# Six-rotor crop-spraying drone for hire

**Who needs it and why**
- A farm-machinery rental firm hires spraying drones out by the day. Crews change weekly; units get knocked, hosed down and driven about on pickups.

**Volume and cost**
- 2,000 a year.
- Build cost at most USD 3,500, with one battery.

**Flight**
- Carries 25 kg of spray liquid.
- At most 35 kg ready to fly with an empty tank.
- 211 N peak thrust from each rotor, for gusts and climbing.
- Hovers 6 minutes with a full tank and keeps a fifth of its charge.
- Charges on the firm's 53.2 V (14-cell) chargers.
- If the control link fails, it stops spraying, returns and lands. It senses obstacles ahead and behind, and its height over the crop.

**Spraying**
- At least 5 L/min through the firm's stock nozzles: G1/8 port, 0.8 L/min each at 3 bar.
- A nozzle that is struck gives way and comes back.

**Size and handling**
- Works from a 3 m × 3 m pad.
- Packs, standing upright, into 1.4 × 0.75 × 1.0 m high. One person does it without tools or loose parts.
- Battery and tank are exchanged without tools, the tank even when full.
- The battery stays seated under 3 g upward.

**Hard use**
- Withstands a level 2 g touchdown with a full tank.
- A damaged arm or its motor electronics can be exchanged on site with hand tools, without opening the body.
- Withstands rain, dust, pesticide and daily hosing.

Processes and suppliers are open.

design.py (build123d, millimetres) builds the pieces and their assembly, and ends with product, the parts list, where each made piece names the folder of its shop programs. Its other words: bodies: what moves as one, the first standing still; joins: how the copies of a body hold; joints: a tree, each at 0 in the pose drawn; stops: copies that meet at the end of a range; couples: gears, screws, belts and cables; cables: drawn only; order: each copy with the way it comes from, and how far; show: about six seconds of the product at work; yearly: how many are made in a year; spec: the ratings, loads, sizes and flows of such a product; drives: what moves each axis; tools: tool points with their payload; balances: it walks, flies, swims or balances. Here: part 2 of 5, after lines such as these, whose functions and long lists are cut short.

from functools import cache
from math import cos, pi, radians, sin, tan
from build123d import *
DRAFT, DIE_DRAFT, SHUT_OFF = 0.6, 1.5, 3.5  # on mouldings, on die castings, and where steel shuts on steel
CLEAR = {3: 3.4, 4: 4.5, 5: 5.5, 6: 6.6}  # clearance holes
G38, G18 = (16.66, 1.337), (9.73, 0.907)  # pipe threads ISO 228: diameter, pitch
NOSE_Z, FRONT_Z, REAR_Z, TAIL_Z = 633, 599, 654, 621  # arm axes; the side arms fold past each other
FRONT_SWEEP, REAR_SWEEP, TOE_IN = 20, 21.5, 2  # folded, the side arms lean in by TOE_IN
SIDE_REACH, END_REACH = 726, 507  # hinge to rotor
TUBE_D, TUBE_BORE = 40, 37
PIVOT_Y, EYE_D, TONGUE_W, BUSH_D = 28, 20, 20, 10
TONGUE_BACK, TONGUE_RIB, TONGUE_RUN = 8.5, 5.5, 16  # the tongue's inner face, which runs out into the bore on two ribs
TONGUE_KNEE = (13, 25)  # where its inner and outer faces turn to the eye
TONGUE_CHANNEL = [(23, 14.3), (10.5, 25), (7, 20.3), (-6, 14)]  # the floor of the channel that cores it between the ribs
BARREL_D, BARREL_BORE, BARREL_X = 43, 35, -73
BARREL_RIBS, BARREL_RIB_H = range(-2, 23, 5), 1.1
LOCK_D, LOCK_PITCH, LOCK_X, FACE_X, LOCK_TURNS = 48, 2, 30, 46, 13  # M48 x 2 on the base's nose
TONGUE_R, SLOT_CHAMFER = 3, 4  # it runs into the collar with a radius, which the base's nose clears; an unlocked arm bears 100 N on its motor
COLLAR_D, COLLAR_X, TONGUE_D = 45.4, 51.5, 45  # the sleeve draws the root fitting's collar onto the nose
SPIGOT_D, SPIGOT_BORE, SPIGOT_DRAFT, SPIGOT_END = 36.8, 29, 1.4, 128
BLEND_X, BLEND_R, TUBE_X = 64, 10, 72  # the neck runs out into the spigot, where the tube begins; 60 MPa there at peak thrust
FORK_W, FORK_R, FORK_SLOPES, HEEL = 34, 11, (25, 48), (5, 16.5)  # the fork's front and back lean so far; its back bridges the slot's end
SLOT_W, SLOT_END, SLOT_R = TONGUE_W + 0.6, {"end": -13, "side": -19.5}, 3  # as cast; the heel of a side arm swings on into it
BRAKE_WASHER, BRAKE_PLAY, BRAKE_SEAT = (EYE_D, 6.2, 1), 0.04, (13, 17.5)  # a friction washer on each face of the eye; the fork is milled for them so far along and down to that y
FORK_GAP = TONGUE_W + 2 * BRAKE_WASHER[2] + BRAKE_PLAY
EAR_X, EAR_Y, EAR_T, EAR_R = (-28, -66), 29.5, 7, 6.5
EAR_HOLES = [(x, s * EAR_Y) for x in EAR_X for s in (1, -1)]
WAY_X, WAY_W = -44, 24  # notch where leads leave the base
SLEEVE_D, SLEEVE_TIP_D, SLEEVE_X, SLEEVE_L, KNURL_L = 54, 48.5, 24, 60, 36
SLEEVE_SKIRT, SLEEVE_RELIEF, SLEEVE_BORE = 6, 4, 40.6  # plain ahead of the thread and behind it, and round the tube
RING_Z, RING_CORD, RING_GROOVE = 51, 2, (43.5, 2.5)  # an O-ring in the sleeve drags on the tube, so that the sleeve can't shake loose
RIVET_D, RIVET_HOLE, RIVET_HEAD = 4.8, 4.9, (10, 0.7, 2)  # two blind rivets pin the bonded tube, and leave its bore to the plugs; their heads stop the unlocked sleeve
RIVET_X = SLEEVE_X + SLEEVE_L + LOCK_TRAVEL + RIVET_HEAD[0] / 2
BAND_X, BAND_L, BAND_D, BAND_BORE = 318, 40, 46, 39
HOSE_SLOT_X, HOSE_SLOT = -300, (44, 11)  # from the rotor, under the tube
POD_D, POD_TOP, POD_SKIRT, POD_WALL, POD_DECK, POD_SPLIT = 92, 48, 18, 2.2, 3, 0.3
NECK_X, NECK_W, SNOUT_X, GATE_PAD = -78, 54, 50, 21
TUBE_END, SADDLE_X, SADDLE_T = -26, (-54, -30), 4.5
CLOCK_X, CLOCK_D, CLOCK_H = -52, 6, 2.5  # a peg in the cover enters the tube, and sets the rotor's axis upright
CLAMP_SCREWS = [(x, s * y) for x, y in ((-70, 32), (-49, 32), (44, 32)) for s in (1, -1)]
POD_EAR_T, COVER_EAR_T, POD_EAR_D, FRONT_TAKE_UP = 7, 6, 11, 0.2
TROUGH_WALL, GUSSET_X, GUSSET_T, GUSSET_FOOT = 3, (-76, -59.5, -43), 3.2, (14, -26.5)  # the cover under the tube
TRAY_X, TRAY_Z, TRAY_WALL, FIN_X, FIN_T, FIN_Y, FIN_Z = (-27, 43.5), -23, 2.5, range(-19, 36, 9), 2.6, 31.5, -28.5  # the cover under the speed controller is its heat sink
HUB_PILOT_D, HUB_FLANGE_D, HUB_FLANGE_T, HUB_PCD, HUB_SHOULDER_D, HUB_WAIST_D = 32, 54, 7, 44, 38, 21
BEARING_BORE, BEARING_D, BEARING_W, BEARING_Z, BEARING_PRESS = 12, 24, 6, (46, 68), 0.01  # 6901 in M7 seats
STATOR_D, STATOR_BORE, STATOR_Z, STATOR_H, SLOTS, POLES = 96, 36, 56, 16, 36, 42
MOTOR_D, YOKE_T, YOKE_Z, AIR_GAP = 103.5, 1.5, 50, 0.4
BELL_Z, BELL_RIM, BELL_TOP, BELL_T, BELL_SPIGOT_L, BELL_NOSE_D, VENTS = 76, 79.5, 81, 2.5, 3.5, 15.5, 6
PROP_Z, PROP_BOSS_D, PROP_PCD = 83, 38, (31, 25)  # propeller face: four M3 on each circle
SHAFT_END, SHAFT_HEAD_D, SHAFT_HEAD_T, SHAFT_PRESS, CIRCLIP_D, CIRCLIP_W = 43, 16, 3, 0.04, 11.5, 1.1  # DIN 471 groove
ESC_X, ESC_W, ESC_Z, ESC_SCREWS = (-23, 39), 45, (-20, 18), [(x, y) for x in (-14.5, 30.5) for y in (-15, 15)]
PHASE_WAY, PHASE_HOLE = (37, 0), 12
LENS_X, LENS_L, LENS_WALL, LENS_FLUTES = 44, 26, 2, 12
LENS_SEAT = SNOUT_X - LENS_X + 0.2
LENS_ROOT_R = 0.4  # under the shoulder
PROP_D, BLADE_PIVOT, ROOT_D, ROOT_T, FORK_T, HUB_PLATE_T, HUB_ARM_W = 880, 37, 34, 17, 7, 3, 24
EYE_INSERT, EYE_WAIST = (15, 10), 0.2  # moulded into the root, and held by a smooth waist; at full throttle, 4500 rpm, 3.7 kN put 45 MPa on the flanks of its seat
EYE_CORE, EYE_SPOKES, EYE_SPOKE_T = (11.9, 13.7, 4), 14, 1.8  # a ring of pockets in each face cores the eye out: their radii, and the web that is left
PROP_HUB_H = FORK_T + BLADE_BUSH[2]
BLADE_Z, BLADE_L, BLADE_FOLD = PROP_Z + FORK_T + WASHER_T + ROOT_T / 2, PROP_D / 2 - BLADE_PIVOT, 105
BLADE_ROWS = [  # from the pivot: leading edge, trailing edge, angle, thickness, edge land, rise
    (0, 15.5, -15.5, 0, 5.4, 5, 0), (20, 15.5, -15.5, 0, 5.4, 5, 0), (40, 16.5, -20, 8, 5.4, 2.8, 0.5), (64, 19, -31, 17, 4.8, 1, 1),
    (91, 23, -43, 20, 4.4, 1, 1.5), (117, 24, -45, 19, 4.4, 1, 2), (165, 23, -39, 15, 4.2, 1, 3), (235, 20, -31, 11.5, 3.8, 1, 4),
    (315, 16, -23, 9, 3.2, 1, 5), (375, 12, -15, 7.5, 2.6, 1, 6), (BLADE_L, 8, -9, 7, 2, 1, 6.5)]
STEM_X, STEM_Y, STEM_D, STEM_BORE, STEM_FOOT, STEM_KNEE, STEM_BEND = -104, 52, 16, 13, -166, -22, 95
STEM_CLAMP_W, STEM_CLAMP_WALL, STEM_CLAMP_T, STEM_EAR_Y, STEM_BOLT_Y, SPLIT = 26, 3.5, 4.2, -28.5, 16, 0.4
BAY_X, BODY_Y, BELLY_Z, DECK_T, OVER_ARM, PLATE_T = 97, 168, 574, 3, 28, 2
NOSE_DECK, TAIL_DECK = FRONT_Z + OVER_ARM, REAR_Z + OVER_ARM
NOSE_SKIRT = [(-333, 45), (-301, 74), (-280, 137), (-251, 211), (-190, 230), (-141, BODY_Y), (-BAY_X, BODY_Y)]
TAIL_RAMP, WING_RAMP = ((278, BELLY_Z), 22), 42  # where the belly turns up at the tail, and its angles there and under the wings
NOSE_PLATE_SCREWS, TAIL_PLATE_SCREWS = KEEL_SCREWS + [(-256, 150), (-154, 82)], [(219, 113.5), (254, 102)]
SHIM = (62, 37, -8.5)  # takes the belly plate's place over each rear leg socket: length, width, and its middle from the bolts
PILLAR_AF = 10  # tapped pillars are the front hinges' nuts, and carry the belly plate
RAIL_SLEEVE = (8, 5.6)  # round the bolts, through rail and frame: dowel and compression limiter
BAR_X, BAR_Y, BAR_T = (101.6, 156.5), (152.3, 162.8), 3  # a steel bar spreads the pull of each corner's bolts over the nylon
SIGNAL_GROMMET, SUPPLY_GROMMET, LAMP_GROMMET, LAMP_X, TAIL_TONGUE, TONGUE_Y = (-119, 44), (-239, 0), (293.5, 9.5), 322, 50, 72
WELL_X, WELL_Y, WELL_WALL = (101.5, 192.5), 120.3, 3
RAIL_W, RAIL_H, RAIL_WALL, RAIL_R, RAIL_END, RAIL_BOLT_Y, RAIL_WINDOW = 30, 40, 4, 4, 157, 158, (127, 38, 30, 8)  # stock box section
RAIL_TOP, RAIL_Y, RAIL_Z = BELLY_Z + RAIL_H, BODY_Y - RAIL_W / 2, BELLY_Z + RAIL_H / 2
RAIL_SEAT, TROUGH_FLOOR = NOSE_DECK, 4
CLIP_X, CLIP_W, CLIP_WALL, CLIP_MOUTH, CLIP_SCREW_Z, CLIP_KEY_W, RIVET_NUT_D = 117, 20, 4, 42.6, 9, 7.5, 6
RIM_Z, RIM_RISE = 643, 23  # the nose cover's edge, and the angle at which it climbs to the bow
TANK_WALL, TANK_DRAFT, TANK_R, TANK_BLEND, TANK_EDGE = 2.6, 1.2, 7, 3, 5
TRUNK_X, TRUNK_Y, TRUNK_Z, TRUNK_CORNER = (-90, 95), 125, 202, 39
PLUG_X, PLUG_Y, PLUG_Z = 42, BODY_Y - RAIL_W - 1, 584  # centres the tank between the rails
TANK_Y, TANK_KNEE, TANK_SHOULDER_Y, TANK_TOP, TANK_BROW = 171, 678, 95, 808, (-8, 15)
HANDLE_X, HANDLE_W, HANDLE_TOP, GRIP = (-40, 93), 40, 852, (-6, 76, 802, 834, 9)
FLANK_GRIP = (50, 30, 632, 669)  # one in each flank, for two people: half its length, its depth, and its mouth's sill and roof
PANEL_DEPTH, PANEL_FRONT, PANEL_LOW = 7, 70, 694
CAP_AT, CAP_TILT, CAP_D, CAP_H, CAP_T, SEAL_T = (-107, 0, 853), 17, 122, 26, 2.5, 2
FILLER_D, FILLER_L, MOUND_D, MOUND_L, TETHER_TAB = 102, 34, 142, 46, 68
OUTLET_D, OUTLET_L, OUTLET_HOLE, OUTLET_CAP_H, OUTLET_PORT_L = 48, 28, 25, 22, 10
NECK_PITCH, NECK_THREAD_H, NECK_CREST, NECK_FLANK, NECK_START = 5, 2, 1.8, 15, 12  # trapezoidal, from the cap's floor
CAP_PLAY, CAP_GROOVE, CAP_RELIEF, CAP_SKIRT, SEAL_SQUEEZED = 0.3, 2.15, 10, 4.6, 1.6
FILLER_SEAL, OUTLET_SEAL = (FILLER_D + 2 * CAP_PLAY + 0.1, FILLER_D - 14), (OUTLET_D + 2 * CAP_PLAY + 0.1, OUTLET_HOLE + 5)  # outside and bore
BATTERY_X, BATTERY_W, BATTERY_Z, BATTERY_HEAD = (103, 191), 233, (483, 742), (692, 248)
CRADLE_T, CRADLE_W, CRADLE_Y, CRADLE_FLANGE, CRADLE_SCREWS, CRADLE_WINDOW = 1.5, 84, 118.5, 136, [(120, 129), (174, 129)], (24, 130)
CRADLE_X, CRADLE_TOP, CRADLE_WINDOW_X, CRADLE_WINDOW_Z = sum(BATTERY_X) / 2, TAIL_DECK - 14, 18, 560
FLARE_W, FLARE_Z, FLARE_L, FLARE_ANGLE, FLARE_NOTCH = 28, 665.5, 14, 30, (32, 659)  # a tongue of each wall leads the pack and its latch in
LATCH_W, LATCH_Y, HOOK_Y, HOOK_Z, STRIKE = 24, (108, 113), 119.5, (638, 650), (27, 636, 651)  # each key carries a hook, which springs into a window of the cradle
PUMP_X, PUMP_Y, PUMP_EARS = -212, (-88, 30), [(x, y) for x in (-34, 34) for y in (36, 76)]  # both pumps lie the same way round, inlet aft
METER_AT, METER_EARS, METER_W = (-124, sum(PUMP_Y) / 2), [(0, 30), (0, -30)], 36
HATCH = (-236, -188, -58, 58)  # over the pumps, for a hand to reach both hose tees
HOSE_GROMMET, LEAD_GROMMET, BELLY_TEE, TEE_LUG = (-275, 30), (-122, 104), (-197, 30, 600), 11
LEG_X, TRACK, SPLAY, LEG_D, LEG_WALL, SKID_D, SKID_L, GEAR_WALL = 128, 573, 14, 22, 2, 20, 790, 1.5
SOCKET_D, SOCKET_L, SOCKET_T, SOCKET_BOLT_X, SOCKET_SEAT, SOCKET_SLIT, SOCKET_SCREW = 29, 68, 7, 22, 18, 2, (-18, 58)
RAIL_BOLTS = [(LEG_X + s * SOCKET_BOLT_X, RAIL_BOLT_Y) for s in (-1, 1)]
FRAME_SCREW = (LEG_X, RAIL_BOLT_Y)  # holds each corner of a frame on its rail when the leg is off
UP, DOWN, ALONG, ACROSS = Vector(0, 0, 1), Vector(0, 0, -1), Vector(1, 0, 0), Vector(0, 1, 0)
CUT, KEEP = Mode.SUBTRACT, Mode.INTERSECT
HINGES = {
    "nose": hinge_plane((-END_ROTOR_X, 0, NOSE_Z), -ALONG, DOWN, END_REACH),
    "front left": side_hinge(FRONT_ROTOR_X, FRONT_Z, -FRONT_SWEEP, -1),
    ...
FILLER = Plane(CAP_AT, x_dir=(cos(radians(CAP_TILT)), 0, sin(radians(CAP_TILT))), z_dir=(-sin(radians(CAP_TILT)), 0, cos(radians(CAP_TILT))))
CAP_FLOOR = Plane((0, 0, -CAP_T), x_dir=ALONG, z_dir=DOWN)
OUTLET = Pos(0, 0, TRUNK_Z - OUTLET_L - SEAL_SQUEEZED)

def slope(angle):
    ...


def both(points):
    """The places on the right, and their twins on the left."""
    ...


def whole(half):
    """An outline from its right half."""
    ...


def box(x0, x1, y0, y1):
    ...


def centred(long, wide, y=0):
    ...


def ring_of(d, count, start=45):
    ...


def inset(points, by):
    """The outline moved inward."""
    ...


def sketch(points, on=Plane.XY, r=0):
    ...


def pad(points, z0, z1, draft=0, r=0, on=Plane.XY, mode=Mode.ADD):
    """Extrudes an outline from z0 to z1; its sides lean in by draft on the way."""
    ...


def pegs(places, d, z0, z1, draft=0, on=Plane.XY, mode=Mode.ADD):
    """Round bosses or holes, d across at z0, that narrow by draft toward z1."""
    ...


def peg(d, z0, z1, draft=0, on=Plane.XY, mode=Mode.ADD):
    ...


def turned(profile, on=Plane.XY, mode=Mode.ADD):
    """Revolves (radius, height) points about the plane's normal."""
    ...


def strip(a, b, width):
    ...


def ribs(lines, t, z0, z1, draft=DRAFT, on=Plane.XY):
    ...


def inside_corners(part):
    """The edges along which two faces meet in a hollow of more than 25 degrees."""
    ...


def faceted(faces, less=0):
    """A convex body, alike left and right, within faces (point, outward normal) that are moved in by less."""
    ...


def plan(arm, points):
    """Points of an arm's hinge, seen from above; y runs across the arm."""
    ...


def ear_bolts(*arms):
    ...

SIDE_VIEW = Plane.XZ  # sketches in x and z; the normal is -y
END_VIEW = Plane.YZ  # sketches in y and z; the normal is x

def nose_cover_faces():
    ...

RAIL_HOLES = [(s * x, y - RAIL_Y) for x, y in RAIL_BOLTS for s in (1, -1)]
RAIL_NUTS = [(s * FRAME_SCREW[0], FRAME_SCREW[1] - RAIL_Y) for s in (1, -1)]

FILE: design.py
@cache
def make_side_rail():
    """Along x about its middle; +y is outboard."""
    at, long, high, r = RAIL_WINDOW
    with BuildPart() as rail:
        with BuildSketch(END_VIEW):
            RectangleRounded(RAIL_W, RAIL_H, RAIL_R)
            RectangleRounded(RAIL_W - 2 * RAIL_WALL, RAIL_H - 2 * RAIL_WALL, 1, mode=CUT)
        extrude(amount=RAIL_END, both=True)
        pegs(RAIL_HOLES, CLEAR[5], -RAIL_H, 0, mode=CUT)
        pegs(RAIL_HOLES, RAIL_SLEEVE[0] + 0.1, 0, RAIL_H, mode=CUT)
        pegs(RAIL_NUTS, RIVET_NUT_D, 0, RAIL_H, mode=CUT)
        pegs([(s * CLIP_X, t * CLIP_SCREW_Z) for s in (1, -1) for t in (1, -1)] + [(0, 0)], RIVET_NUT_D, 0, -RAIL_W, on=SIDE_VIEW, mode=CUT)  # rivet nuts for the clips and the tank's strap
        for s in (1, -1):
            pad(box(s * at - long / 2, s * at + long / 2, -high / 2, high / 2), 0, RAIL_W, r=r, on=SIDE_VIEW, mode=CUT)  # for leads and hoses
    return rail.part


def nose_plate_holes():
    hung = [(PUMP_X + x, at + y) for at in PUMP_Y for x, y in PUMP_EARS] + [(METER_AT[0] + x, METER_AT[1] + y) for x, y in METER_EARS]
    return {CLEAR[5]: [(-x, y) for x, y in both(RAIL_BOLTS)] + ear_bolts("front left", "front right"), CLEAR[4]: both(NOSE_PLATE_SCREWS),
            RIVET_NUT_D: hung, 16: both([HOSE_GROMMET, LEAD_GROMMET]),
            13: both(plan("front right", [(0, PIVOT_Y)]))}  # the pivot bolts come out through these


@cache
def make_nose_plate():
    with BuildPart() as plate:
        pad(inset(whole(NOSE_SKIRT), 0.5), 0, PLATE_T, r=4)
        pad(box(*HATCH), 0, PLATE_T, r=8, mode=CUT)
        for d, places in nose_plate_holes().items():
            pegs(places, d, 0, PLATE_T, mode=CUT)
    return plate.part


@cache
def make_leg_shim():
    long, wide, off = SHIM
    with BuildPart() as shim:
        pad(box(-long / 2, long / 2, off - wide / 2, off + wide / 2), 0, PLATE_T, r=4)
        pegs([(SOCKET_BOLT_X, 0), (-SOCKET_BOLT_X, 0)], CLEAR[5], 0, PLATE_T, mode=CUT)
    return shim.part


@cache
def make_hinge_pillar():
    long = FRONT_Z - EAR_T / 2 - BELLY_Z
    with BuildPart() as pillar:
        hexagon(PILLAR_AF, 0, long)
        peg(5, 0, long, mode=CUT)
    return pillar.part


@cache
def make_rail_sleeve():
    return washer(*RAIL_SLEEVE, RAIL_SEAT - BELLY_Z - RAIL_WALL)


@cache
def make_clamp_bar():
    """As it lies on the rear right corner."""
    with BuildPart() as bar:
        pad(box(*BAR_X, *BAR_Y), 0, BAR_T, r=2)
        pegs(RAIL_BOLTS, CLEAR[5], 0, BAR_T, mode=CUT)
        pegs([FRAME_SCREW], CLEAR[4], 0, BAR_T, mode=CUT)
    return bar.part


def tail_plate_outline(end):
    """The flat outline; the tongue under the tail hinge runs on to end."""
    x, y, front = WELL_X[1] + 0.5, WELL_Y + 0.5, LEG_X + SHIM[0] / 2 + 1
    return whole([(x, y), (front, y), (front, BODY_Y - 0.5), (267, BODY_Y - 0.5), (270, 148), (274, 86), (274, TONGUE_Y), (284, TONGUE_Y), (300, 50), (end, 44)])


def tail_plate_holes():
    return {CLEAR[4]: both(TAIL_PLATE_SCREWS)}


def bent_strip(points, t, r):
    """The section of a bent sheet whose inner or outer face follows the points; the metal lies to their left."""
    left = [UP.cross(Vector(b) - Vector(a)).normalized() for a, b in zip(points, points[1:])]
    other = [Vector(p) + (m + n) * (t / (1 + m.dot(n))) for p, m, n in zip(points, left[:1] + left, left + left[-1:])]
    with BuildSketch() as section:
        Polygon(*points, *[(p.X, p.Y) for p in reversed(other)], align=None)
        for p, q, m, n in zip(points[1:], other[1:], left, left[1:]):
            for corner, radius in zip((p, q), (r + t, r) if m.cross(n).Z > 0 else (r, r + t)):
                fillet(section.vertices().sort_by_distance(corner)[0], radius)
    return section.sketch


@cache
def make_tail_plate():
    (x, _), angle = TAIL_RAMP
    knee = x + PLATE_T * slope(angle / 2)
    ramp = Plane((knee, 0, 0), x_dir=(cos(radians(angle)), 0, sin(radians(angle))), z_dir=(-sin(radians(angle)), 0, cos(radians(angle))))
    allowance, setback = radians(angle) * (PLATE_T + 0.38 * PLATE_T), 2 * PLATE_T * slope(angle / 2)
    flat = tail_plate_outline(knee + TAIL_TONGUE)
    with BuildPart() as tongue:
        pad([(px - knee + 2 * setback - allowance, py) for px, py in flat], 0, PLATE_T, on=ramp)
        split(bisect_by=Plane(ramp.origin + ramp.x_dir * setback, z_dir=ramp.x_dir), keep=Keep.TOP)
    with BuildPart() as plate:
        pad(flat, 0, PLATE_T)
        split(bisect_by=END_VIEW.offset(knee - setback), keep=Keep.BOTTOM)
        revolve(plate.faces().sort_by(Axis.X)[-1], Axis((knee - setback, 0, 2 * PLATE_T), -ACROSS), angle)
        add(tongue.part)
        for d, places in tail_plate_holes().items():
            pegs(places, d, 0, PLATE_T, mode=CUT)
    return plate.part


def cradle_section():
    """The cradle's underside, in y and z."""
    floor = BATTERY_Z[0] - CRADLE_T
    return [(-CRADLE_FLANGE, CRADLE_TOP), (-CRADLE_Y, CRADLE_TOP), (-CRADLE_Y, floor), (CRADLE_Y, floor), (CRADLE_Y, CRADLE_TOP), (CRADLE_FLANGE, CRADLE_TOP)]


@cache
def make_battery_cradle():
    (wide, long), (notch, root), (strike, *strike_z) = CRADLE_WINDOW, FLARE_NOTCH, STRIKE
    flare = [(CRADLE_Y, root), (CRADLE_Y, FLARE_Z), (CRADLE_Y + FLARE_L * sin(radians(FLARE_ANGLE)), FLARE_Z + FLARE_L * cos(radians(FLARE_ANGLE)))]
    with BuildPart() as cradle:
        extrude(END_VIEW.offset(CRADLE_X) * bent_strip(cradle_section(), CRADLE_T, CRADLE_T), CRADLE_W / 2, both=True)
        pad(box(CRADLE_X - notch / 2, CRADLE_X + notch / 2, root, TAIL_DECK), -140, 140, on=SIDE_VIEW, mode=CUT)
        for out in (ACROSS, -ACROSS):
            extrude(Plane((CRADLE_X, 0, 0), x_dir=out, z_dir=out.cross(UP)) * bent_strip(flare, CRADLE_T, CRADLE_T), FLARE_W / 2, both=True)
        pad(box(CRADLE_X - strike / 2, CRADLE_X + strike / 2, *strike_z), -130, 130, r=1, on=SIDE_VIEW, mode=CUT)
        pegs(both(CRADLE_SCREWS), CLEAR[4], CRADLE_TOP - 1, CRADLE_TOP + 3, mode=CUT)
        for x in (CRADLE_X - CRADLE_WINDOW_X, CRADLE_X + CRADLE_WINDOW_X):
            pad(box(x - wide / 2, x + wide / 2, CRADLE_WINDOW_Z - long / 2, CRADLE_WINDOW_Z + long / 2), -130, 130, r=6, on=SIDE_VIEW, mode=CUT)
            pad(box(x - wide / 2, x + wide / 2, -long / 2, long / 2), BATTERY_Z[0] - 5, BATTERY_Z[0] + 5, r=6, mode=CUT)
    return cradle.part


def folded_axis(arm):
    """Where a folded side arm lies at its clip: out from the rail's face, up from its middle."""
    pivot = HINGES[arm].from_local_coords((0, PIVOT_Y, 0))
    return abs(pivot.Y) + PIVOT_Y - (abs(pivot.X) + CLIP_X) * slope(TOE_IN) - BODY_Y, pivot.Z - RAIL_Z


def clip_screw_ways():
    """Holes for the clip's screws, and the ways for their key."""
    screws, w = [(CLIP_SCREW_Z, 0), (-CLIP_SCREW_Z, 0)], CLIP_KEY_W / 2
    with BuildPart() as ways:
        pegs(screws, CLEAR[4], 1, 1 + CLIP_WALL, -DRAFT, on=END_VIEW)
        for y, _ in screws:
            pad(box(y - w, y + w, -w, w), 1 + CLIP_WALL, 160, -DRAFT, on=END_VIEW)
    return ways.part


def arm_clip(arm, landings):
    """A C on two struts, drawn across the rail: x outward, y up, z along the rail. landings: the angles at which the struts meet the C."""
    x, y = folded_axis(arm)
    r, half = BAND_D / 2, RAIL_H / 2 - 2
    with BuildPart() as clip:
        for way in (CLIP_W / 2, -CLIP_W / 2):
            pegs([(x, y)], BAND_D + 2 * CLIP_WALL, 0, way, 1)
            pad(box(1, 1 + CLIP_WALL, -half, half), 0, way, 1)
            for s, angle in zip((1, -1), landings):
                pad(strip((3.2, s * (half - 2.4)), (x + (r + 1.2) * cos(radians(angle)), y + (r + 1.2) * sin(radians(angle))), 2.7), 0, way, 1)
        for way in (CLIP_W / 2 + 1, -CLIP_W / 2 - 1):
            pegs([(x, y)], BAND_D, 0, way, -1, mode=CUT)
            pad([(x, y - CLIP_MOUTH / 2), (x + 10.5, y - CLIP_MOUTH / 2), (x + 15, y - r - 1), (x + 15, y - r - 9), (x + 40, y - r - 9), (x + 40, y + r + 9), (x + 15, y + r + 9),
                 (x + 15, y + r + 1), (x + 10.5, y + CLIP_MOUTH / 2), (x, y + CLIP_MOUTH / 2)], 0, way, -1, mode=CUT)
        add(clip_screw_ways(), mode=CUT)
    return clip.part


@cache
def make_low_clip():
    return arm_clip("front right", (112, 252))


@cache
def make_high_clip():
    return arm_clip("rear right", (145, 218))


# ---- Tank

def rounded_body(faces, r, less):
    """A convex body with edges of radius r, moved in by less."""
    with BuildPart() as body:
        add(faceted(faces, r))
        offset(amount=r - less, kind=Kind.ARC)
    return body.part


@cache
def tank_body(less):
    """The tank's outside, or with less its inside. It parts at y = 0, and every face leans to that plane."""
    d, (front, rear) = slope(TANK_DRAFT), TRUNK_X
    back_at, back = nose_cover_faces()[-1]
    back, shoulder = back.normalized(), Vector(0, TANK_TOP - TANK_KNEE, TANK_Y - TANK_SHOULDER_Y).normalized()
    chin = (Vector(back_at[0], 0, back_at[2]) + back * 2.5, Vector(-back.X, d, -back.Z))
    head = [((0, BODY_Y - RAIL_W, RAIL_TOP), (0, d, -1)), ((0, TANK_Y, 0), ACROSS), ((0, TANK_Y, TANK_KNEE), shoulder), ((0, 0, TANK_TOP), (0, d, 1)),
            ((TANK_BROW[0], 0, TANK_TOP), (-slope(TANK_BROW[1]), 0.06, 1)), ((rear, 0, 0), (1, d / 2, 0)), chin, ((-160, 0, 0), (-1, 0.05, 0))]
    trunk = [((0, 0, TRUNK_Z), (0, d, -1)), ((0, 0, TANK_KNEE), UP), ((0, TRUNK_Y, 0), ACROSS), ((front, 0, 0), (-1, d, 0)), ((rear - 1.5, 0, 0), (1, d, 0)),
             ((front + TRUNK_CORNER, TRUNK_Y, 0), (-1, 1, 0)), ((rear - TRUNK_CORNER, TRUNK_Y, 0), (1, 1, 0))]
    handle = [((0, 0, HANDLE_TOP), (0, d, 1)), ((0, 0, TANK_TOP - 40), DOWN), ((0, HANDLE_W / 2, 0), ACROSS), ((HANDLE_X[1], 0, TANK_TOP), (1, 0.03, 0.06)),
              ((HANDLE_X[0], 0, TANK_TOP), (-1, 0.03, 0.5))]
    plug = [((0, PLUG_Y, 0), ACROSS), ((0, PLUG_Y, PLUG_Z), (0, 1, -0.7)), ((0, 0, TANK_KNEE - 30), UP), ((0, 0, PLUG_Z - 40), DOWN), *[((s * PLUG_X, TRUNK_Y, 0), (s, 0.5, 0)) for s in (1, -1)],
            *[((s * (PLUG_X + 15), 0, 0), (s, 0, 0)) for s in (1, -1)]]
    x0, x1, z0, z1, web = GRIP
    up_slope = Vector(0, -shoulder.Z, shoulder.Y)
    low = Vector(0, TANK_Y, TANK_KNEE) + up_slope * ((PANEL_LOW - TANK_KNEE) / up_slope.Z)
    along_chin = shoulder.cross(back).normalized()
    inward = shoulder.cross(along_chin) * (1 if shoulder.cross(along_chin).X > 0 else -1)
    edge = Vector(back_at[0] - (PANEL_LOW - RIM_Z) * back.Z / back.X + PANEL_FRONT, low.Y, low.Z)
    panel = [(low - shoulder * PANEL_DEPTH, -shoulder), (low + shoulder * 30, shoulder), (low, -shoulder - up_slope), (edge, -shoulder - inward),
             (Vector(TANK_BROW[0], TANK_SHOULDER_Y + 2, TANK_TOP - 4), -shoulder + up_slope - ALONG * 0.35), (Vector(130, 0, 0), ALONG)]
    with BuildPart() as recess:
        with Locations((0, 150, 750)):
            Box(400, 300, 300)
        for point, normal in panel:
            split(bisect_by=Plane(point - normal.normalized() * TANK_BLEND, z_dir=normal), keep=Keep.BOTTOM)
        offset(amount=TANK_BLEND + less, kind=Kind.ARC)
    half, deep, sill, roof = FLANK_GRIP
    mouth = [((0, TANK_Y - deep, 0), (0, -1, 0)), ((0, TANK_Y, sill), (0, -0.35, -1)), ((0, TANK_Y, roof), (0, -0.03, 1)), *[((s * half, TANK_Y, 0), (s, -0.1, 0)) for s in (1, -1)]]
    with BuildPart() as hold:
        with Locations((0, TANK_Y, 650)):
            Box(200, 100, 100)
        for point, normal in mouth:
            split(bisect_by=Plane(Vector(point) - Vector(normal).normalized() * TANK_BLEND, z_dir=normal), keep=Keep.BOTTOM)
        offset(amount=TANK_BLEND + less, kind=Kind.ARC)
    with BuildPart() as grip:
        pad(box(x0 - less, x1 + less, z0 - less, z1 + less), less - web, -TANK_Y, -2, r=9 + less, on=SIDE_VIEW)
        fillet(grip.faces().sort_by(Axis.Y)[0].edges(), TANK_BLEND + less)
    with BuildPart() as neck:
        lip, r = -CAP_T - SEAL_SQUEEZED, FILLER_D / 2 - less
        turned([(0, lip + 5 * bool(less)), (r, lip + 5 * bool(less)), (r, lip - FILLER_L - less * 0.2), (MOUND_D / 2 - less * 1.08, lip - FILLER_L - MOUND_L), (0, lip - FILLER_L - MOUND_L)], FILLER)
    with BuildPart() as outlet:
        peg(OUTLET_D - 2 * less, TRUNK_Z - OUTLET_L + less, TRUNK_Z + 12)
        fillet(outlet.edges().sort_by(Axis.Z)[0], TANK_EDGE - less)
    with BuildPart() as body:
        add(rounded_body(trunk, TANK_R, less))
        for part in (rounded_body(plug, TANK_R, less), rounded_body(head, TANK_R, less), neck.part, outlet.part, rounded_body(handle, TANK_R, less)):
            add(part)
            fillet(body.edges(Select.NEW), TANK_BLEND + less)
        split(bisect_by=Plane.XZ, keep=Keep.BOTTOM)
        for hollow in (recess.part, grip.part, hold.part):
            add(hollow, mode=CUT)
            fillet(body.edges(Select.NEW), TANK_EDGE - less)
        mirror(about=Plane.XZ)
    return body.part


def neck_thread(d, high, crest, start, turns, on):
    """A right-hand ridge round a neck of d, in half turns; on is the cap's floor, and its normal points to the cap's mouth."""
    r, foot = d / 2, crest / 2 + (high + 0.3) * slope(NECK_FLANK)
    section = sketch([(r - 0.3, -foot), (r + high, -crest / 2), (r + high, crest / 2), (r - 0.3, foot)], SIDE_VIEW)
    half = sweep(section, Wire.combine([Edge.make_helix(NECK_PITCH, NECK_PITCH / 2, r)])[0], is_frenet=True, mode=Mode.PRIVATE)
    return [on * Pos(0, 0, start + k * NECK_PITCH / 2) * Rot(0, 0, 180 * k) * half for k in range(round(2 * turns))]


@cache
def tank_outside():
    with BuildPart() as body:
        add(tank_body(0))
        for d, floor in ((FILLER_D, FILLER.location * CAP_FLOOR.location), (OUTLET_D, OUTLET)):
            add(neck_thread(d, NECK_THREAD_H, NECK_CREST, NECK_START, 1.5, floor))
    return body.part


@cache
def make_tank():
    with BuildPart() as tank:
        add(tank_outside())
        add(tank_body(TANK_WALL), mode=CUT)
        peg(OUTLET_HOLE, TRUNK_Z - OUTLET_L - 1, TRUNK_Z, mode=CUT)
    return tank.part


def grip_ribs(d, count, z0, z1, stand):
    add(ribs(zip(ring_of(d - 2, count), ring_of(d + 2 * stand, count)), 3, z0, z1, 1.5))


def cap_bore(d, deep, floor, threaded):
    """The bore is moulded; its thread, the relief behind that and a chamfer at each end are turned."""
    peg(d + 2 * CAP_PLAY, 0, deep, -DRAFT, on=floor, mode=CUT)
    if threaded:
        r, relief, lead = d / 2, NECK_THREAD_H + 2 * CAP_PLAY, NECK_THREAD_H + CAP_PLAY + 0.1
        turned([(0, SEAL_T), (r + relief, SEAL_T), (r + relief, CAP_RELIEF), (r, CAP_RELIEF + relief), (r, deep - lead), (r + lead + 0.5, deep + 0.5), (0, deep + 0.5)], floor, CUT)
        for groove in neck_thread(d, NECK_THREAD_H + CAP_PLAY, CAP_GROOVE, NECK_START - NECK_PITCH, (deep - SEAL_T) // NECK_PITCH + 0.5, floor.location):
            add(groove, mode=CUT)


def filler_cap(threaded=True):
    """Its top is z = 0."""
    r, skirt = CAP_D / 2, FILLER_D / 2 + CAP_SKIRT
    with BuildPart() as cap:
        turned([(0, 0), (r - 1.5, 0), (r, -1.5), (r, -3), (skirt, -3), (skirt - 0.4, -CAP_H), (0, -CAP_H)])
        grip_ribs(2 * skirt, 18, -3, -CAP_H + 3, r - skirt - 0.3)
        turned([(r - 15, 0), (r - 14.5, 2), (r - 13, 2), (r - 12.5, 0)])
        cap_bore(FILLER_D, CAP_H - CAP_T, CAP_FLOOR, threaded)
        peg(12, -CAP_T, 0, mode=CUT)  # vent
    return cap.part


@cache
def make_filler_cap():
    return filler_cap()

def outlet_cap(threaded=True):
    """Its floor's upper face is z = 0. The port is tapped G3/8."""
    skirt = OUTLET_D / 2 + CAP_SKIRT
    with BuildPart() as cap:
        turned([(0, OUTLET_CAP_H), (skirt + 0.2, OUTLET_CAP_H), (skirt - 0.2, -3), (11.6, -3), (11.4, -OUTLET_PORT_L), (0, -OUTLET_PORT_L)])
        grip_ribs(2 * skirt - 0.6, 8, OUTLET_CAP_H, 0, 3)
        cap_bore(OUTLET_D, OUTLET_CAP_H, Plane.XY, threaded)
        peg(G38[0] if threaded else G38[0] - 2, 0, -OUTLET_PORT_L, 0 if threaded else 1, mode=CUT)
    return cap.part


@cache
def make_outlet_cap():
    return outlet_cap()


def washer(d, bore, t):
    with BuildPart() as ring:
        with BuildSketch():
            Circle(d / 2)
            Circle(bore / 2, mode=CUT)
        extrude(amount=t)
    return ring.part


@cache
def make_filler_seal():
    return washer(*FILLER_SEAL, SEAL_T)


@cache
def make_outlet_seal():
    return washer(*OUTLET_SEAL, SEAL_T)


# ---- Arm hinges

def hinge_bore():
    """The base's bore, as (radius, x): it widens to both ends."""
    waist, r = -20, BARREL_BORE / 2 - 0.5
    return [(r + abs(x - waist) * slope(DRAFT), x) for x in (BARREL_X - 1, waist, FACE_X + 1)]


def ear_plane(upright):
    return Plane(x_dir=ALONG, z_dir=ACROSS, origin=(0, 0, 0)) if upright else Plane.XY


def fork_slot(upright):
    """On an end arm the slot is short: the root fitting's heel lands behind it."""
    with BuildPart() as slot:
        pad(box(SLOT_END["end" if upright else "side"], FACE_X + 8, -SLOT_W / 2, SLOT_W / 2), -10, -80, -0.5, r=SLOT_R, on=SIDE_VIEW)
        pad(whole([(FACE_X - SLOT_CHAMFER - 1, SLOT_W / 2 - 1), (FACE_X + 1, SLOT_W / 2 + SLOT_CHAMFER + 1)]), -5, -30, -0.5, on=SIDE_VIEW)
        if upright:
            pad(box(SLOT_END["side"], 0, -SLOT_W / 2 - 0.15, SLOT_W / 2 + 0.15), HEEL[0] - PIVOT_Y, -80, -0.5, on=SIDE_VIEW)
    return slot.part


def lead_way(upright):
    with BuildPart() as notch:
        pad(whole([(BARREL_X - 10, WAY_W / 2 + 1), (WAY_X, WAY_W / 2)]), -30, 30, r=6, on=ear_plane(upright))
    return notch.part


def hinge_base(upright, stock=0):
    """The ears lie level when it is fitted: across the pivot on a side arm, along it on an end arm. stock: left on the nose for turning; the casting has no holes, and its fork isn't milled."""
    ears, r, lead = ear_plane(upright), BARREL_D / 2, (LOCK_D - COLLAR_D) / 2
    with BuildPart() as fork:
        with BuildSketch() as cheek:
            with BuildLine():
                eye = CenterArc((0, PIVOT_Y), FORK_R, FORK_SLOPES[0], 180 - sum(FORK_SLOPES))
                Polyline(eye @ 1, eye @ 1 + eye % 1 * 42, eye @ 0 - eye % 0 * 27, eye @ 0)
            make_face()
        for way in (UP, DOWN):
            extrude(cheek.sketch, FORK_W / 2 + 1, dir=way, taper=1)
        pad([(4, -FORK_W / 2 - 0.2), (40, -FORK_W / 2 + 0.12), (40, FORK_W / 2 - 0.12), (4, FORK_W / 2 + 0.2)], WAY_X, LOCK_X, on=END_VIEW, mode=KEEP)
    with BuildPart() as base:
        turned([(0, BARREL_X), (r, BARREL_X), (r, LOCK_X - (LOCK_D - BARREL_D) / 2), (LOCK_D / 2 + stock, LOCK_X + stock), (LOCK_D / 2 + stock, FACE_X - lead + stock),
                (COLLAR_D / 2 + stock, FACE_X + stock), (0, FACE_X + stock)], END_VIEW)
        for x in BARREL_RIBS:
            turned([(0, x - 1.5), (r - 0.5, x - 1.5), (r + BARREL_RIB_H, x - 0.9), (r + BARREL_RIB_H, x + 0.9), (r - 0.5, x + 1.5), (0, x + 1.5)], END_VIEW)
        add(fork.part)
        if upright:
            pad(box(-HEEL[1] - 2, 0, -FORK_GAP / 2 - 1, FORK_GAP / 2 + 1), HEEL[0] - PIVOT_Y, -10, -3, on=SIDE_VIEW)  # the heel lands on this
        for way in (EAR_T / 2, -EAR_T / 2):
            pad(box(BARREL_X + 0.5, EAR_X[0] + EAR_R, -EAR_Y - EAR_R, EAR_Y + EAR_R), 0, way, 2, r=EAR_R, on=ears)
        turned([(0, BARREL_X - 1), *hinge_bore(), (0, FACE_X + 1)], END_VIEW, CUT)
        add(fork_slot(upright), mode=CUT)
        add(lead_way(upright), mode=CUT)
        if not stock:
            pad(centred(2 * BRAKE_SEAT[0], FORK_GAP), -BRAKE_SEAT[1], -80, r=SLOT_R, on=SIDE_VIEW, mode=CUT)
            pegs(EAR_HOLES, CLEAR[5], -EAR_T, EAR_T, on=ears, mode=CUT)
            pegs([(0, PIVOT_Y)], 6, -FORK_W, FORK_W, mode=CUT)
    return base.part


@cache
def make_side_hinge_base():
    return hinge_base(False)


@cache
def make_end_hinge_base():
    return hinge_base(True)


def spigot_bore():
    return [(SPIGOT_BORE / 2 + (x - FACE_X) * slope(SPIGOT_DRAFT), x) for x in (FACE_X - 1, SPIGOT_END)]


def tongue_channel():
    w, (_, floor), (end, _) = TONGUE_W / 2 - TONGUE_RIB, TONGUE_CHANNEL[0], TONGUE_CHANNEL[-1]
    with BuildPart() as channel:
        pad([(FACE_X + 4, floor), *TONGUE_CHANNEL, (end, -TUBE_D), (FACE_X + 4, -TUBE_D)], -TONGUE_W, TONGUE_W, r=2.6)
        pad(whole([(y, w - (y - TONGUE_BACK) * slope(DIE_DRAFT)) for y in (-TUBE_D - 1, PIVOT_Y)]), end - 1, FACE_X + 5, on=END_VIEW, mode=KEEP)
        fillet([edge for flank in channel.faces().sort_by(SortBy.AREA)[-2:] for edge in flank.edges()], 2.5)
        split(bisect_by=END_VIEW.offset(FACE_X - 1), keep=Keep.BOTTOM)
    return channel.part


def spigot_room():
    """The bore, less the two ribs on which the tongue runs out."""
    w = TONGUE_W / 2 - TONGUE_RIB
    with BuildPart() as runs:
        for s in (1, -1):
            pad([(FACE_X - 1, s * w), (FACE_X + TONGUE_RUN, s * TONGUE_W * 0.7), (FACE_X - 1, s * TONGUE_W)], 0, -SPIGOT_D / 2, on=SIDE_VIEW)
        pad([(FACE_X - 2, TONGUE_BACK), (FACE_X, TONGUE_BACK + 0.1), (FACE_X + TONGUE_RUN, SPIGOT_BORE / 2 + 0.3), (FACE_X + TONGUE_RUN, 20), (FACE_X - 2, 20)], -TONGUE_W, TONGUE_W, mode=KEEP)
    with BuildPart() as room:
        turned([(0, FACE_X - 1), *spigot_bore(), (0, SPIGOT_END)], END_VIEW)
        add(runs.part, mode=CUT)
    return room.part


def root_outline(stock=0):
    """Collar, its 45 degree back, neck and spigot, as (radius, x)."""
    collar, neck, r = COLLAR_D / 2 + stock, TUBE_D / 2 + stock, SPIGOT_D / 2
    blend = TUBE_X - (TUBE_X - BLEND_X) * (neck - r) / (TUBE_D / 2 - r)
    return [(collar, FACE_X - 1), (collar, COLLAR_X), (neck, COLLAR_X + collar - neck), (neck, blend), (r, TUBE_X - 0.5), (r, SPIGOT_END - 1), (r - 0.6, SPIGOT_END)]


def root_fitting(stock=0):
    """stock: left on collar and neck for turning, and on the eye's faces for milling; the forging is solid, and its collar's face, 0.3 proud, is milled beside the tongue."""
    inner, outer, (heel, toe), (inner_knee, outer_knee) = TONGUE_BACK, TONGUE_D / 2, HEEL, TONGUE_KNEE
    with BuildPart() as tongue:
        for way in (TONGUE_W, -TONGUE_W):
            pad(box(inner_knee, FACE_X + 1, inner, outer + 1), 0, way, 1)
        peg(TONGUE_D, 0, FACE_X + 3, on=END_VIEW, mode=KEEP)
        with BuildSketch(SIDE_VIEW) as flanks:
            Polygon(*whole([(0, TONGUE_W / 2), (FACE_X - 0.4, TONGUE_W / 2), (FACE_X - 0.4, TONGUE_W), (FACE_X + 3, TONGUE_W)]), align=None)
            fillet(flanks.vertices().sort_by_distance((FACE_X, 0))[:2], TONGUE_R)
        extrude(amount=-TUBE_D, mode=KEEP)
    with BuildPart() as root:
        with BuildSketch() as section:
            Polygon((FACE_X - 1, 0), *[(x, r) for r, x in root_outline(stock)], (SPIGOT_END, 0), align=None)
            fillet(section.vertices().sort_by_distance((TUBE_X, SPIGOT_D / 2))[0], BLEND_R)
        revolve(axis=Axis.X)
        pad([(FACE_X - 2, -30), (FACE_X - 0.2, -30), (FACE_X - 0.7, 0), (FACE_X - 0.2, 30), (FACE_X - 2, 30)], -30, 30, on=SIDE_VIEW, mode=CUT)  # draft
        add(tongue.part)
        if not stock:
            pad(whole([(-30, 30), (30, 30), (30, TONGUE_W / 2 + TONGUE_R), (0, TONGUE_W / 2 + TONGUE_R)]), FACE_X - 2, FACE_X, on=END_VIEW, mode=CUT)
        for s in (1, -1):
            way = s * TONGUE_W / 2
            pad([(inner_knee + 3, inner), (inner_knee, inner), (-4, PIVOT_Y - 8.5), (6, PIVOT_Y + 7), (outer_knee, outer - 0.3), (outer_knee + 4, outer - 4)], 0, way, 1)
            pad([(-heel, PIVOT_Y), (7, PIVOT_Y + 4), (2, PIVOT_Y + toe - 1), (-heel, PIVOT_Y + toe)], 0, way, 1)
            pegs([(0, PIVOT_Y)], EYE_D, 0, way + s * stock, 1)
        if not stock:
            add([spigot_room(), tongue_channel()], mode=CUT)
            pegs([(0, PIVOT_Y)], BUSH_D, -TONGUE_W, TONGUE_W, mode=CUT)
            pegs([(RIVET_X, 0)], RIVET_HOLE, -TUBE_D, TUBE_D, mode=CUT)
    return root.part


@cache
def make_root_fitting():
    return root_fitting()


def sleeve_profiles():
    """A union nut: outside and inside as (radius, z); z = 0 is the mouth. Skirt, thread, relief, the cone that draws on the collar, and the bore with its O-ring groove."""
    r, free, core, bore = SLEEVE_D / 2, LOCK_D / 2 + 0.2, COLLAR_D / 2 + 0.2, SLEEVE_BORE / 2
    end, seat, (groove, wide) = FACE_X - SLEEVE_X, COLLAR_X - SLEEVE_X - 0.2, RING_GROOVE
    outside = [(r - 1, 0), (r, 1), (r, KNURL_L), (SLEEVE_TIP_D / 2, SLEEVE_L)]
    inside = [(free + 0.5, 0), (free, 0.5), (free, SLEEVE_SKIRT), (LOCK_D / 2, SLEEVE_SKIRT + 0.2), (LOCK_D / 2, end), (free, end), (free, end + SLEEVE_RELIEF), (core, end + SLEEVE_RELIEF),
              (core, seat), (bore, seat + core - bore), (bore, RING_Z - wide / 2), (groove / 2, RING_Z - wide / 2), (groove / 2, RING_Z + wide / 2), (bore, RING_Z + wide / 2),
              (bore, SLEEVE_L - 0.4), (bore + 0.4, SLEEVE_L)]
    return outside, inside


@cache
def make_lock_sleeve():
    outside, inside = sleeve_profiles()
    with BuildPart() as sleeve:
        turned(outside + inside[::-1])
    return sleeve.part


def arm_tube(reach, hose):
    """With a hose slot, its underside is -z; without, +y."""
    with BuildPart() as tube:
        peg(TUBE_D, TUBE_X, reach + TUBE_END, on=END_VIEW)
        peg(TUBE_BORE, TUBE_X, reach + TUBE_END, on=END_VIEW, mode=CUT)
        pegs([(RIVET_X, 0)], RIVET_HOLE, -TUBE_D, TUBE_D, on=Plane.XY, mode=CUT)
        pegs([(reach + CLOCK_X, 0)], CLOCK_D + 0.1, 0, -TUBE_D, on=Plane.XY if hose else SIDE_VIEW, mode=CUT)
        if hose:
            with BuildSketch():
                with Locations((reach + HOSE_SLOT_X, 0)):
                    SlotOverall(*HOSE_SLOT)
            extrude(amount=-TUBE_D, mode=CUT)
    return tube.part


@cache
def make_long_tube():
    return arm_tube(SIDE_REACH, True)


@cache
def make_short_tube():
    return arm_tube(END_REACH, False)


@cache
def make_arm_band():
    return washer(BAND_D, BAND_BORE, BAND_L)


# ---- Power unit

def pod_box(less, z0, z1, mode=Mode.ADD):
    """The box that grips the tube and the lamp, and holds the speed controller."""
    pad(box(NECK_X + (SADDLE_T if less else 0), SNOUT_X - less * 1.6, less - NECK_W / 2, NECK_W / 2 - less), z0, z1, DIE_DRAFT, r=5 - less, mode=mode)


def pod_ears(z0, z1):
    (x0, y), _, (x1, _), _, (x2, _), _ = CLAMP_SCREWS
    for s in (1, -1):
        for a, b in ((x0, x1), (x2, x2)):
            pad(box(a - POD_EAR_D / 2, b + POD_EAR_D / 2, s * (NECK_W / 2 - 10), s * (y + POD_EAR_D / 2)), z0, z1, 2, r=POD_EAR_D / 2 - 0.5)


def drum_relief():
    """Beside the box the drum ends higher; cooling air passes down through it."""
    w = NECK_W / 2 + 0.5
    with BuildPart() as relief:
        for s in (1, -1):
            pad([(s * w, POD_SPLIT), (s * (w + 10), POD_SKIRT), (s * POD_D, POD_SKIRT), (s * POD_D, POD_SPLIT)], -POD_D, POD_D, on=END_VIEW)
    return relief.part


def motor_mount(cast=False):
    under = POD_TOP - POD_DECK
    with BuildPart() as room:
        pod_box(POD_WALL, POD_SPLIT, under)
        for x in SADDLE_X:
            pad(box(x - SADDLE_T / 2, x + SADDLE_T / 2, -50, 50), 0, POD_TOP, -0.8, mode=CUT)
    with BuildPart() as airways:
        peg(POD_D - 5, POD_TOP, POD_SPLIT, 1)
        pad(box(-31, 31, -POD_D, POD_D), POD_TOP, POD_SPLIT, 1, mode=KEEP)
    with BuildPart() as drum:
        peg(POD_D, POD_SPLIT, POD_TOP, 1)
        add([airways.part, drum_relief()], mode=CUT)
    with BuildPart() as mount:
        pod_box(0, POD_SPLIT, POD_TOP)
        add(drum.part)
        pad(box(-GATE_PAD / 2, GATE_PAD / 2, POD_D / 2 - 2.5, POD_D / 2), POD_SKIRT, POD_SKIRT + 2.5, 1)  # for the gate
        pod_ears(POD_SPLIT, POD_SPLIT + POD_EAR_T)
        add(ribs([((x, -NECK_W / 2 + 4), (x, NECK_W / 2 - 4)) for x in (-73, -67, -61, -55)], 2.2, POD_TOP - 1, POD_TOP + 1.5, 3))  # cooling ribs
        add(room.part, mode=CUT)
        peg(TUBE_D, NECK_X - 1, TUBE_END, on=END_VIEW, mode=CUT)
        peg(TUBE_D, LENS_X - 6, SNOUT_X + 1, on=END_VIEW, mode=CUT)
        peg(HUB_PILOT_D + 0.2, under, POD_TOP, -DIE_DRAFT, mode=CUT)
        pegs(ring_of(HUB_PCD, 4), CLEAR[4], under, POD_TOP, -DIE_DRAFT, mode=CUT)
        pegs([PHASE_WAY], PHASE_HOLE, under, POD_TOP, -DIE_DRAFT, mode=CUT)
        if not cast:
            pegs(CLAMP_SCREWS, 4, 0, POD_SPLIT + POD_EAR_T, mode=CUT)
    return mount.part


@cache
def make_motor_mount():
    return motor_mount()


def tray_room():
    with BuildPart() as room:
        pad(inset(box(*TRAY_X, -NECK_W / 2, NECK_W / 2), TRAY_WALL), -POD_SPLIT, TRAY_Z + TRAY_WALL, 2, r=3)
    return room.part


@cache
def make_mount_cover():
    """It clamps the tube across an open split; drawn tight, its front ears land on the mount before the lens is squeezed."""
    top, (front, ear_y), (foot_y, foot_z) = -POD_SPLIT, CLAMP_SCREWS[-2], GUSSET_FOOT
    with BuildPart() as trough:
        peg(TUBE_D + 2 * TROUGH_WALL, NECK_X, TRAY_X[0] + 2, on=END_VIEW)
        peg(TUBE_D + 2 * POD_WALL, TRAY_X[1] - 2, SNOUT_X, on=END_VIEW)
        pad(box(NECK_X + 0.2, SNOUT_X - 0.2, -30, 30), top, -30, DIE_DRAFT, mode=KEEP)
    with BuildPart() as gussets:
        add(ribs([((x, -40), (x, 40)) for x in GUSSET_X], GUSSET_T, top, foot_z, 1))
        pad([(ear_y + 2.2, 0), (ear_y + 2, top - COVER_EAR_T), (foot_y, foot_z), (-foot_y, foot_z), (-ear_y - 2, top - COVER_EAR_T), (-ear_y - 2.2, 0)], NECK_X, 0, on=END_VIEW, mode=KEEP)
    with BuildPart() as cover:
        pod_box(0, top, top - POD_WALL)
        pod_ears(top, top - COVER_EAR_T)
        pad(box(*TRAY_X, -NECK_W / 2, NECK_W / 2), top, TRAY_Z, DIE_DRAFT, r=5)
        add([trough.part, gussets.part, ribs([((x, -FIN_Y), (x, FIN_Y)) for x in FIN_X], FIN_T, top, FIN_Z, 1)])
        pegs(both([(front, ear_y)]), POD_EAR_D - 2, top, POD_SPLIT - FRONT_TAKE_UP, 5)
        add(tray_room(), mode=CUT)
        peg(TUBE_D, NECK_X - 1, SNOUT_X + 1, on=END_VIEW, mode=CUT)
        pegs([(CLOCK_X, 0)], CLOCK_D, -TUBE_D / 2 - 0.5, CLOCK_H - TUBE_D / 2, 2)
        pegs(CLAMP_SCREWS, CLEAR[4], POD_SPLIT, top - COVER_EAR_T, -DIE_DRAFT, mode=CUT)
        pegs(ESC_SCREWS, CLEAR[3], TRAY_Z + TRAY_WALL, TRAY_Z, -DIE_DRAFT, mode=CUT)
    return cover.part


@cache
def make_lamp_lens():
    """Along z from its open end."""
    r, w = TUBE_D / 2, LENS_WALL
    with BuildPart() as lens:
        turned([(r - 0.2, 0), (r - 0.13, LENS_SEAT), (r + 1, LENS_SEAT), (r + 0.2, LENS_L - 5), (r - 4, LENS_L), (0, LENS_L), (0, LENS_L - w), (r - 4 - w / 2, LENS_L - w), (r - w - 0.4, LENS_L - 5 - w / 2),
                (r - w, 0)])
        root, *dome = inside_corners(lens.part).sort_by(Axis.Z)
        fillet(dome, w)
        fillet(root, LENS_ROOT_R)
        pegs(ring_of(TUBE_D + 3.4, LENS_FLUTES, 15), 3, LENS_SEAT + 2, LENS_L, -1.5, mode=CUT)
    return lens.part


def hub_profiles():
    """The stator hub's outside and bore, as (radius, z), from below."""
    low, top, flange, seat = BEARING_Z[0], BEARING_Z[1] + BEARING_W, POD_TOP + HUB_FLANGE_T, (BEARING_D - BEARING_PRESS) / 2
    outside = [(HUB_PILOT_D / 2 - 0.5, low), (HUB_PILOT_D / 2, low + 0.5), (HUB_PILOT_D / 2, POD_TOP), (HUB_FLANGE_D / 2, POD_TOP), (HUB_FLANGE_D / 2, flange), (HUB_SHOULDER_D / 2, flange),
               (HUB_SHOULDER_D / 2, STATOR_Z), (STATOR_BORE / 2 - 0.025, STATOR_Z), (STATOR_BORE / 2 - 0.025, top - 0.6), (STATOR_BORE / 2 - 0.625, top)]
    bore = [(seat + 0.4, low), (seat, low + 0.4), (seat, low + BEARING_W), (HUB_WAIST_D / 2, low + BEARING_W), (HUB_WAIST_D / 2, BEARING_Z[1]), (seat, BEARING_Z[1]), (seat, top - 0.4), (seat + 0.4, top)]
    return outside, bore


@cache
def make_stator_hub():
    outside, bore = hub_profiles()
    with BuildPart() as hub:
        turned(outside + bore[::-1])
        pegs(ring_of(HUB_PCD, 4), 4, POD_TOP, POD_TOP + HUB_FLANGE_T, mode=CUT)
    return hub.part


def shaft_profile():
    r, groove, fit = BEARING_BORE / 2, BEARING_Z[0] - CIRCLIP_W, BEARING_Z[1] + BEARING_W + 0.5
    head = SHAFT_HEAD_D / 2 - 0.025
    return [(r - 0.5, SHAFT_END), (r, SHAFT_END + 0.5), (r, groove), (CIRCLIP_D / 2, groove), (CIRCLIP_D / 2, BEARING_Z[0]), (r, BEARING_Z[0]), (r, fit), (r + SHAFT_PRESS / 2, fit + 0.5),
            (r + SHAFT_PRESS / 2, PROP_Z), (head, PROP_Z), (head, PROP_Z + SHAFT_HEAD_T - 0.5), (head - 0.5, PROP_Z + SHAFT_HEAD_T)]


@cache
def make_motor_shaft():
    with BuildPart() as shaft:
        turned([(0, SHAFT_END), *shaft_profile(), (0, PROP_Z + SHAFT_HEAD_T)])
    return shaft.part


BELL_SPIGOT_D = MOTOR_D - 2 * YOKE_T - 0.06


def prop_face_holes():
    return ring_of(PROP_PCD[0], 4) + ring_of(PROP_PCD[1], 4, 0)


def bell(stock=0):
    """stock: left on the casting where it is turned."""
    r, spigot, boss, nose, under = MOTOR_D / 2, BELL_SPIGOT_D / 2, PROP_BOSS_D / 2, BEARING_Z[1] + BEARING_W, BELL_TOP - BELL_T
    foot, lean = BELL_Z - BELL_SPIGOT_L, stock * 0.3
    bore = [(BEARING_BORE / 2 - stock - lean * 2, nose - stock), (BEARING_BORE / 2 - stock, PROP_Z + stock)] if stock else [(BEARING_BORE / 2, nose), (BEARING_BORE / 2, PROP_Z - 0.6), (BEARING_BORE / 2 + 0.6, PROP_Z)]
    with BuildPart() as rotor:
        turned([*bore, (boss - stock / 2, PROP_Z + stock), (boss + 1, BELL_TOP), (r - 2.5, BELL_TOP), (r + stock - lean, BELL_RIM), (r + stock, BELL_Z - stock), (spigot + stock, BELL_Z - stock),
                (spigot + stock - lean, foot + 0.5), (spigot - 0.5 + stock, foot), (spigot - 2.2, foot), (spigot - 2.8, under), (boss + 0.3, under), (boss, BELL_Z), (BELL_NOSE_D / 2 + 0.2, BELL_Z),
                (BELL_NOSE_D / 2, nose - stock)])
        add(ribs(zip(ring_of(PROP_BOSS_D - 2, VENTS, 0), ring_of(BELL_SPIGOT_D - 3, VENTS, 0)), 2.5, under + 1, BELL_Z + 0.2, 2))  # fan ribs
        with BuildSketch(Plane.XY.offset(under)):
            for k in range(VENTS):
                SlotArc(CenterArc((0, 0), 38, 360 * k / VENTS + 15, 30), 9)
        extrude(amount=BELL_T, mode=CUT)
        if not stock:
            pegs(prop_face_holes(), 3, BELL_Z, PROP_Z, mode=CUT)
    return rotor.part


@cache
def make_bell():
    return bell()


def hub_outline():
    with BuildSketch() as outline:
        SlotCenterToCenter(2 * BLADE_PIVOT, HUB_ARM_W)
        Circle(PROP_BOSS_D / 2)
        fillet(outline.vertices().filter_by(lambda v: abs(abs(v.Y) - HUB_ARM_W / 2) < 0.01 and abs(v.X) < PROP_BOSS_D / 2), 8)
    return outline.sketch


BLADE_PIVOTS = [(BLADE_PIVOT, 0), (-BLADE_PIVOT, 0)]


@cache
def make_propeller_hub():
    with BuildPart() as hub:
        extrude(hub_outline(), FORK_T)
        peg(PROP_BOSS_D, FORK_T, PROP_HUB_H)
        peg(SHAFT_HEAD_D, 0, PROP_HUB_H, mode=CUT)
        pegs(ring_of(PROP_PCD[0], 4), CLEAR[3], 0, PROP_HUB_H, mode=CUT)
        pegs(BLADE_PIVOTS, 6, 0, FORK_T, mode=CUT)
    return hub.part


HUB_PLATE_HOLES = {12: [(0, 0)], 6.2: BLADE_PIVOTS, CLEAR[3]: ring_of(PROP_PCD[0], 4)}
HUB_PLATE = [(BLADE_PIVOT + HUB_ARM_W / 2, 9), (12, 20), (-12, 20), (-BLADE_PIVOT - HUB_ARM_W / 2, 9)]
HUB_PLATE_R = 8


@cache
def make_hub_plate():
    with BuildPart() as plate:
        pad(whole(HUB_PLATE), 0, HUB_PLATE_T, r=HUB_PLATE_R)
        for d, places in HUB_PLATE_HOLES.items():
            pegs(places, d, 0, HUB_PLATE_T, mode=CUT)
    return plate.part


def blade_stations(count=25):
    """The blade's rows at even steps, on smooth curves that don't overshoot them."""
    spans = list(zip(BLADE_ROWS, BLADE_ROWS[1:]))
    rates = [[(v - u) / (b[0] - a[0]) for u, v in zip(a, b)] for a, b in spans]
    slopes = [rates[0], *([2 * p * q / (p + q) if p * q > 0 else 0 for p, q in zip(a, b)] for a, b in zip(rates, rates[1:])), rates[-1]]
    for x in (BLADE_L * i / (count - 1) for i in range(count)):
        k = max(i for i, (a, _) in enumerate(spans) if a[0] <= x)
        (a, b), h = spans[k], spans[k][1][0] - spans[k][0][0]
        t = (x - a[0]) / h
        yield [(1 + 2 * t) * (1 - t) ** 2 * u + t * (1 - t) ** 2 * h * p + t * t * (3 - 2 * t) * v + t * t * (t - 1) * h * q for u, v, p, q in zip(a, b, slopes[k], slopes[k + 1])]


def blade_section(x, lead, trail, angle, thick, land, rise):
    shape = ((0, 0), (0.08, 0.55), (0.3, 1), (0.65, 0.7), (1, 0))  # share of the chord, share of the thickness
    share = 0.5 + 0.3 * min(x / 100, 1)  # of the thickness, over the chord line

    def side(way, part):
        ys = [lead + (trail - lead) * f for f, _ in shape]
        return [Vector(x, y, rise + y * slope(angle) + way * (land / 2 + (thick - land) * part * g)) for y, (_, g) in zip(ys, shape)]

    back, face, steps = side(1, share), side(-1, 1 - share), [f for f, _ in shape]
    return Face(Wire([Edge.make_spline(back, parameters=steps), Edge.make_line(back[-1], face[-1]), Edge.make_spline(face, parameters=steps), Edge.make_line(face[0], back[0])]))


def insert_outline():
    """As (radius, z); its waist keys it in the nylon without a notch."""
    r = EYE_INSERT[0] / 2
    return [(r, -ROOT_T / 2), (r, -ROOT_T / 4), (r - EYE_WAIST, 0), (r, ROOT_T / 4), (r, ROOT_T / 2)]


@cache
def make_blade_insert():
    r, top = EYE_INSERT[1] / 2, ROOT_T / 2
    with BuildPart() as insert:
        turned([*insert_outline(), (r + 0.3, top), (r, top - 0.3), (r, 0.3 - top), (r + 0.3, -top)])
    return insert.part


@cache
def make_ccw_blade():
    """Along x from its pivot; it moves toward +y."""
    inner, outer, web = EYE_CORE
    with BuildPart() as blade:
        loft([blade_section(*row) for row in blade_stations()])
        turned([(0, -ROOT_T / 2), (ROOT_D / 2 - 0.15, -ROOT_T / 2), (ROOT_D / 2, 0), (ROOT_D / 2 - 0.15, ROOT_T / 2), (0, ROOT_T / 2)])
        turned([(0, -ROOT_T / 2), *insert_outline(), (0, ROOT_T / 2)], mode=CUT)
        for s in (1, -1):
            with BuildSketch(SIDE_VIEW) as groove:
                Polygon((inner + 0.1, s * web / 2), (outer - 0.1, s * web / 2), (outer, s * ROOT_T / 2), (inner, s * ROOT_T / 2), align=None)
                fillet(groove.vertices().sort_by_distance((inner, 0))[:2], 0.75)
            revolve(axis=Axis.Z, mode=CUT)
            add(ribs(zip(*(ring_of(d, EYE_SPOKES, 180 / EYE_SPOKES) for d in (2 * inner - 1, 2 * outer + 1))), EYE_SPOKE_T, s * (web / 2 - 0.5), s * ROOT_T / 2))
    return blade.part


@cache
def make_cw_blade():
    with BuildPart() as blade:
        add(mirror(make_ccw_blade(), Plane.XZ, mode=Mode.PRIVATE))
    return blade.part


# ---- Nozzle stems

STEM_BOLTS = [(0, STEM_Y - STEM_BOLT_Y), (0, STEM_Y + STEM_BOLT_Y)]


@cache
def make_stem_clamp():
    """One of two like halves."""
    w, end = STEM_CLAMP_W / 2, STEM_Y + STEM_BOLT_Y + 6
    with BuildPart() as clamp:
        pad([(0, 0), (0, 22.5), (9, 21), (end - 6, SPLIT + STEM_CLAMP_T), (end - 6, 0)], -w, w, on=END_VIEW)
        pad(box(2.2 - w, w - 2.2, -5, end), SPLIT + STEM_CLAMP_T, 30, -1, mode=CUT)
        peg(TUBE_D + 2 * STEM_CLAMP_WALL, -w, w, on=END_VIEW)
        pad(box(-w, w, STEM_EAR_Y - 6, end), 0, SPLIT + STEM_CLAMP_T)
        pad(box(-w + 0.05, w - 0.05, STEM_EAR_Y - 5.5, end - 0.5), SPLIT, 30, DRAFT, r=4, mode=KEEP)
        peg(TUBE_D, -w, w, on=END_VIEW, mode=CUT)
        pegs(STEM_BOLTS + [(0, STEM_EAR_Y)], CLEAR[3], 0, 8, mode=CUT)
    return clamp.part
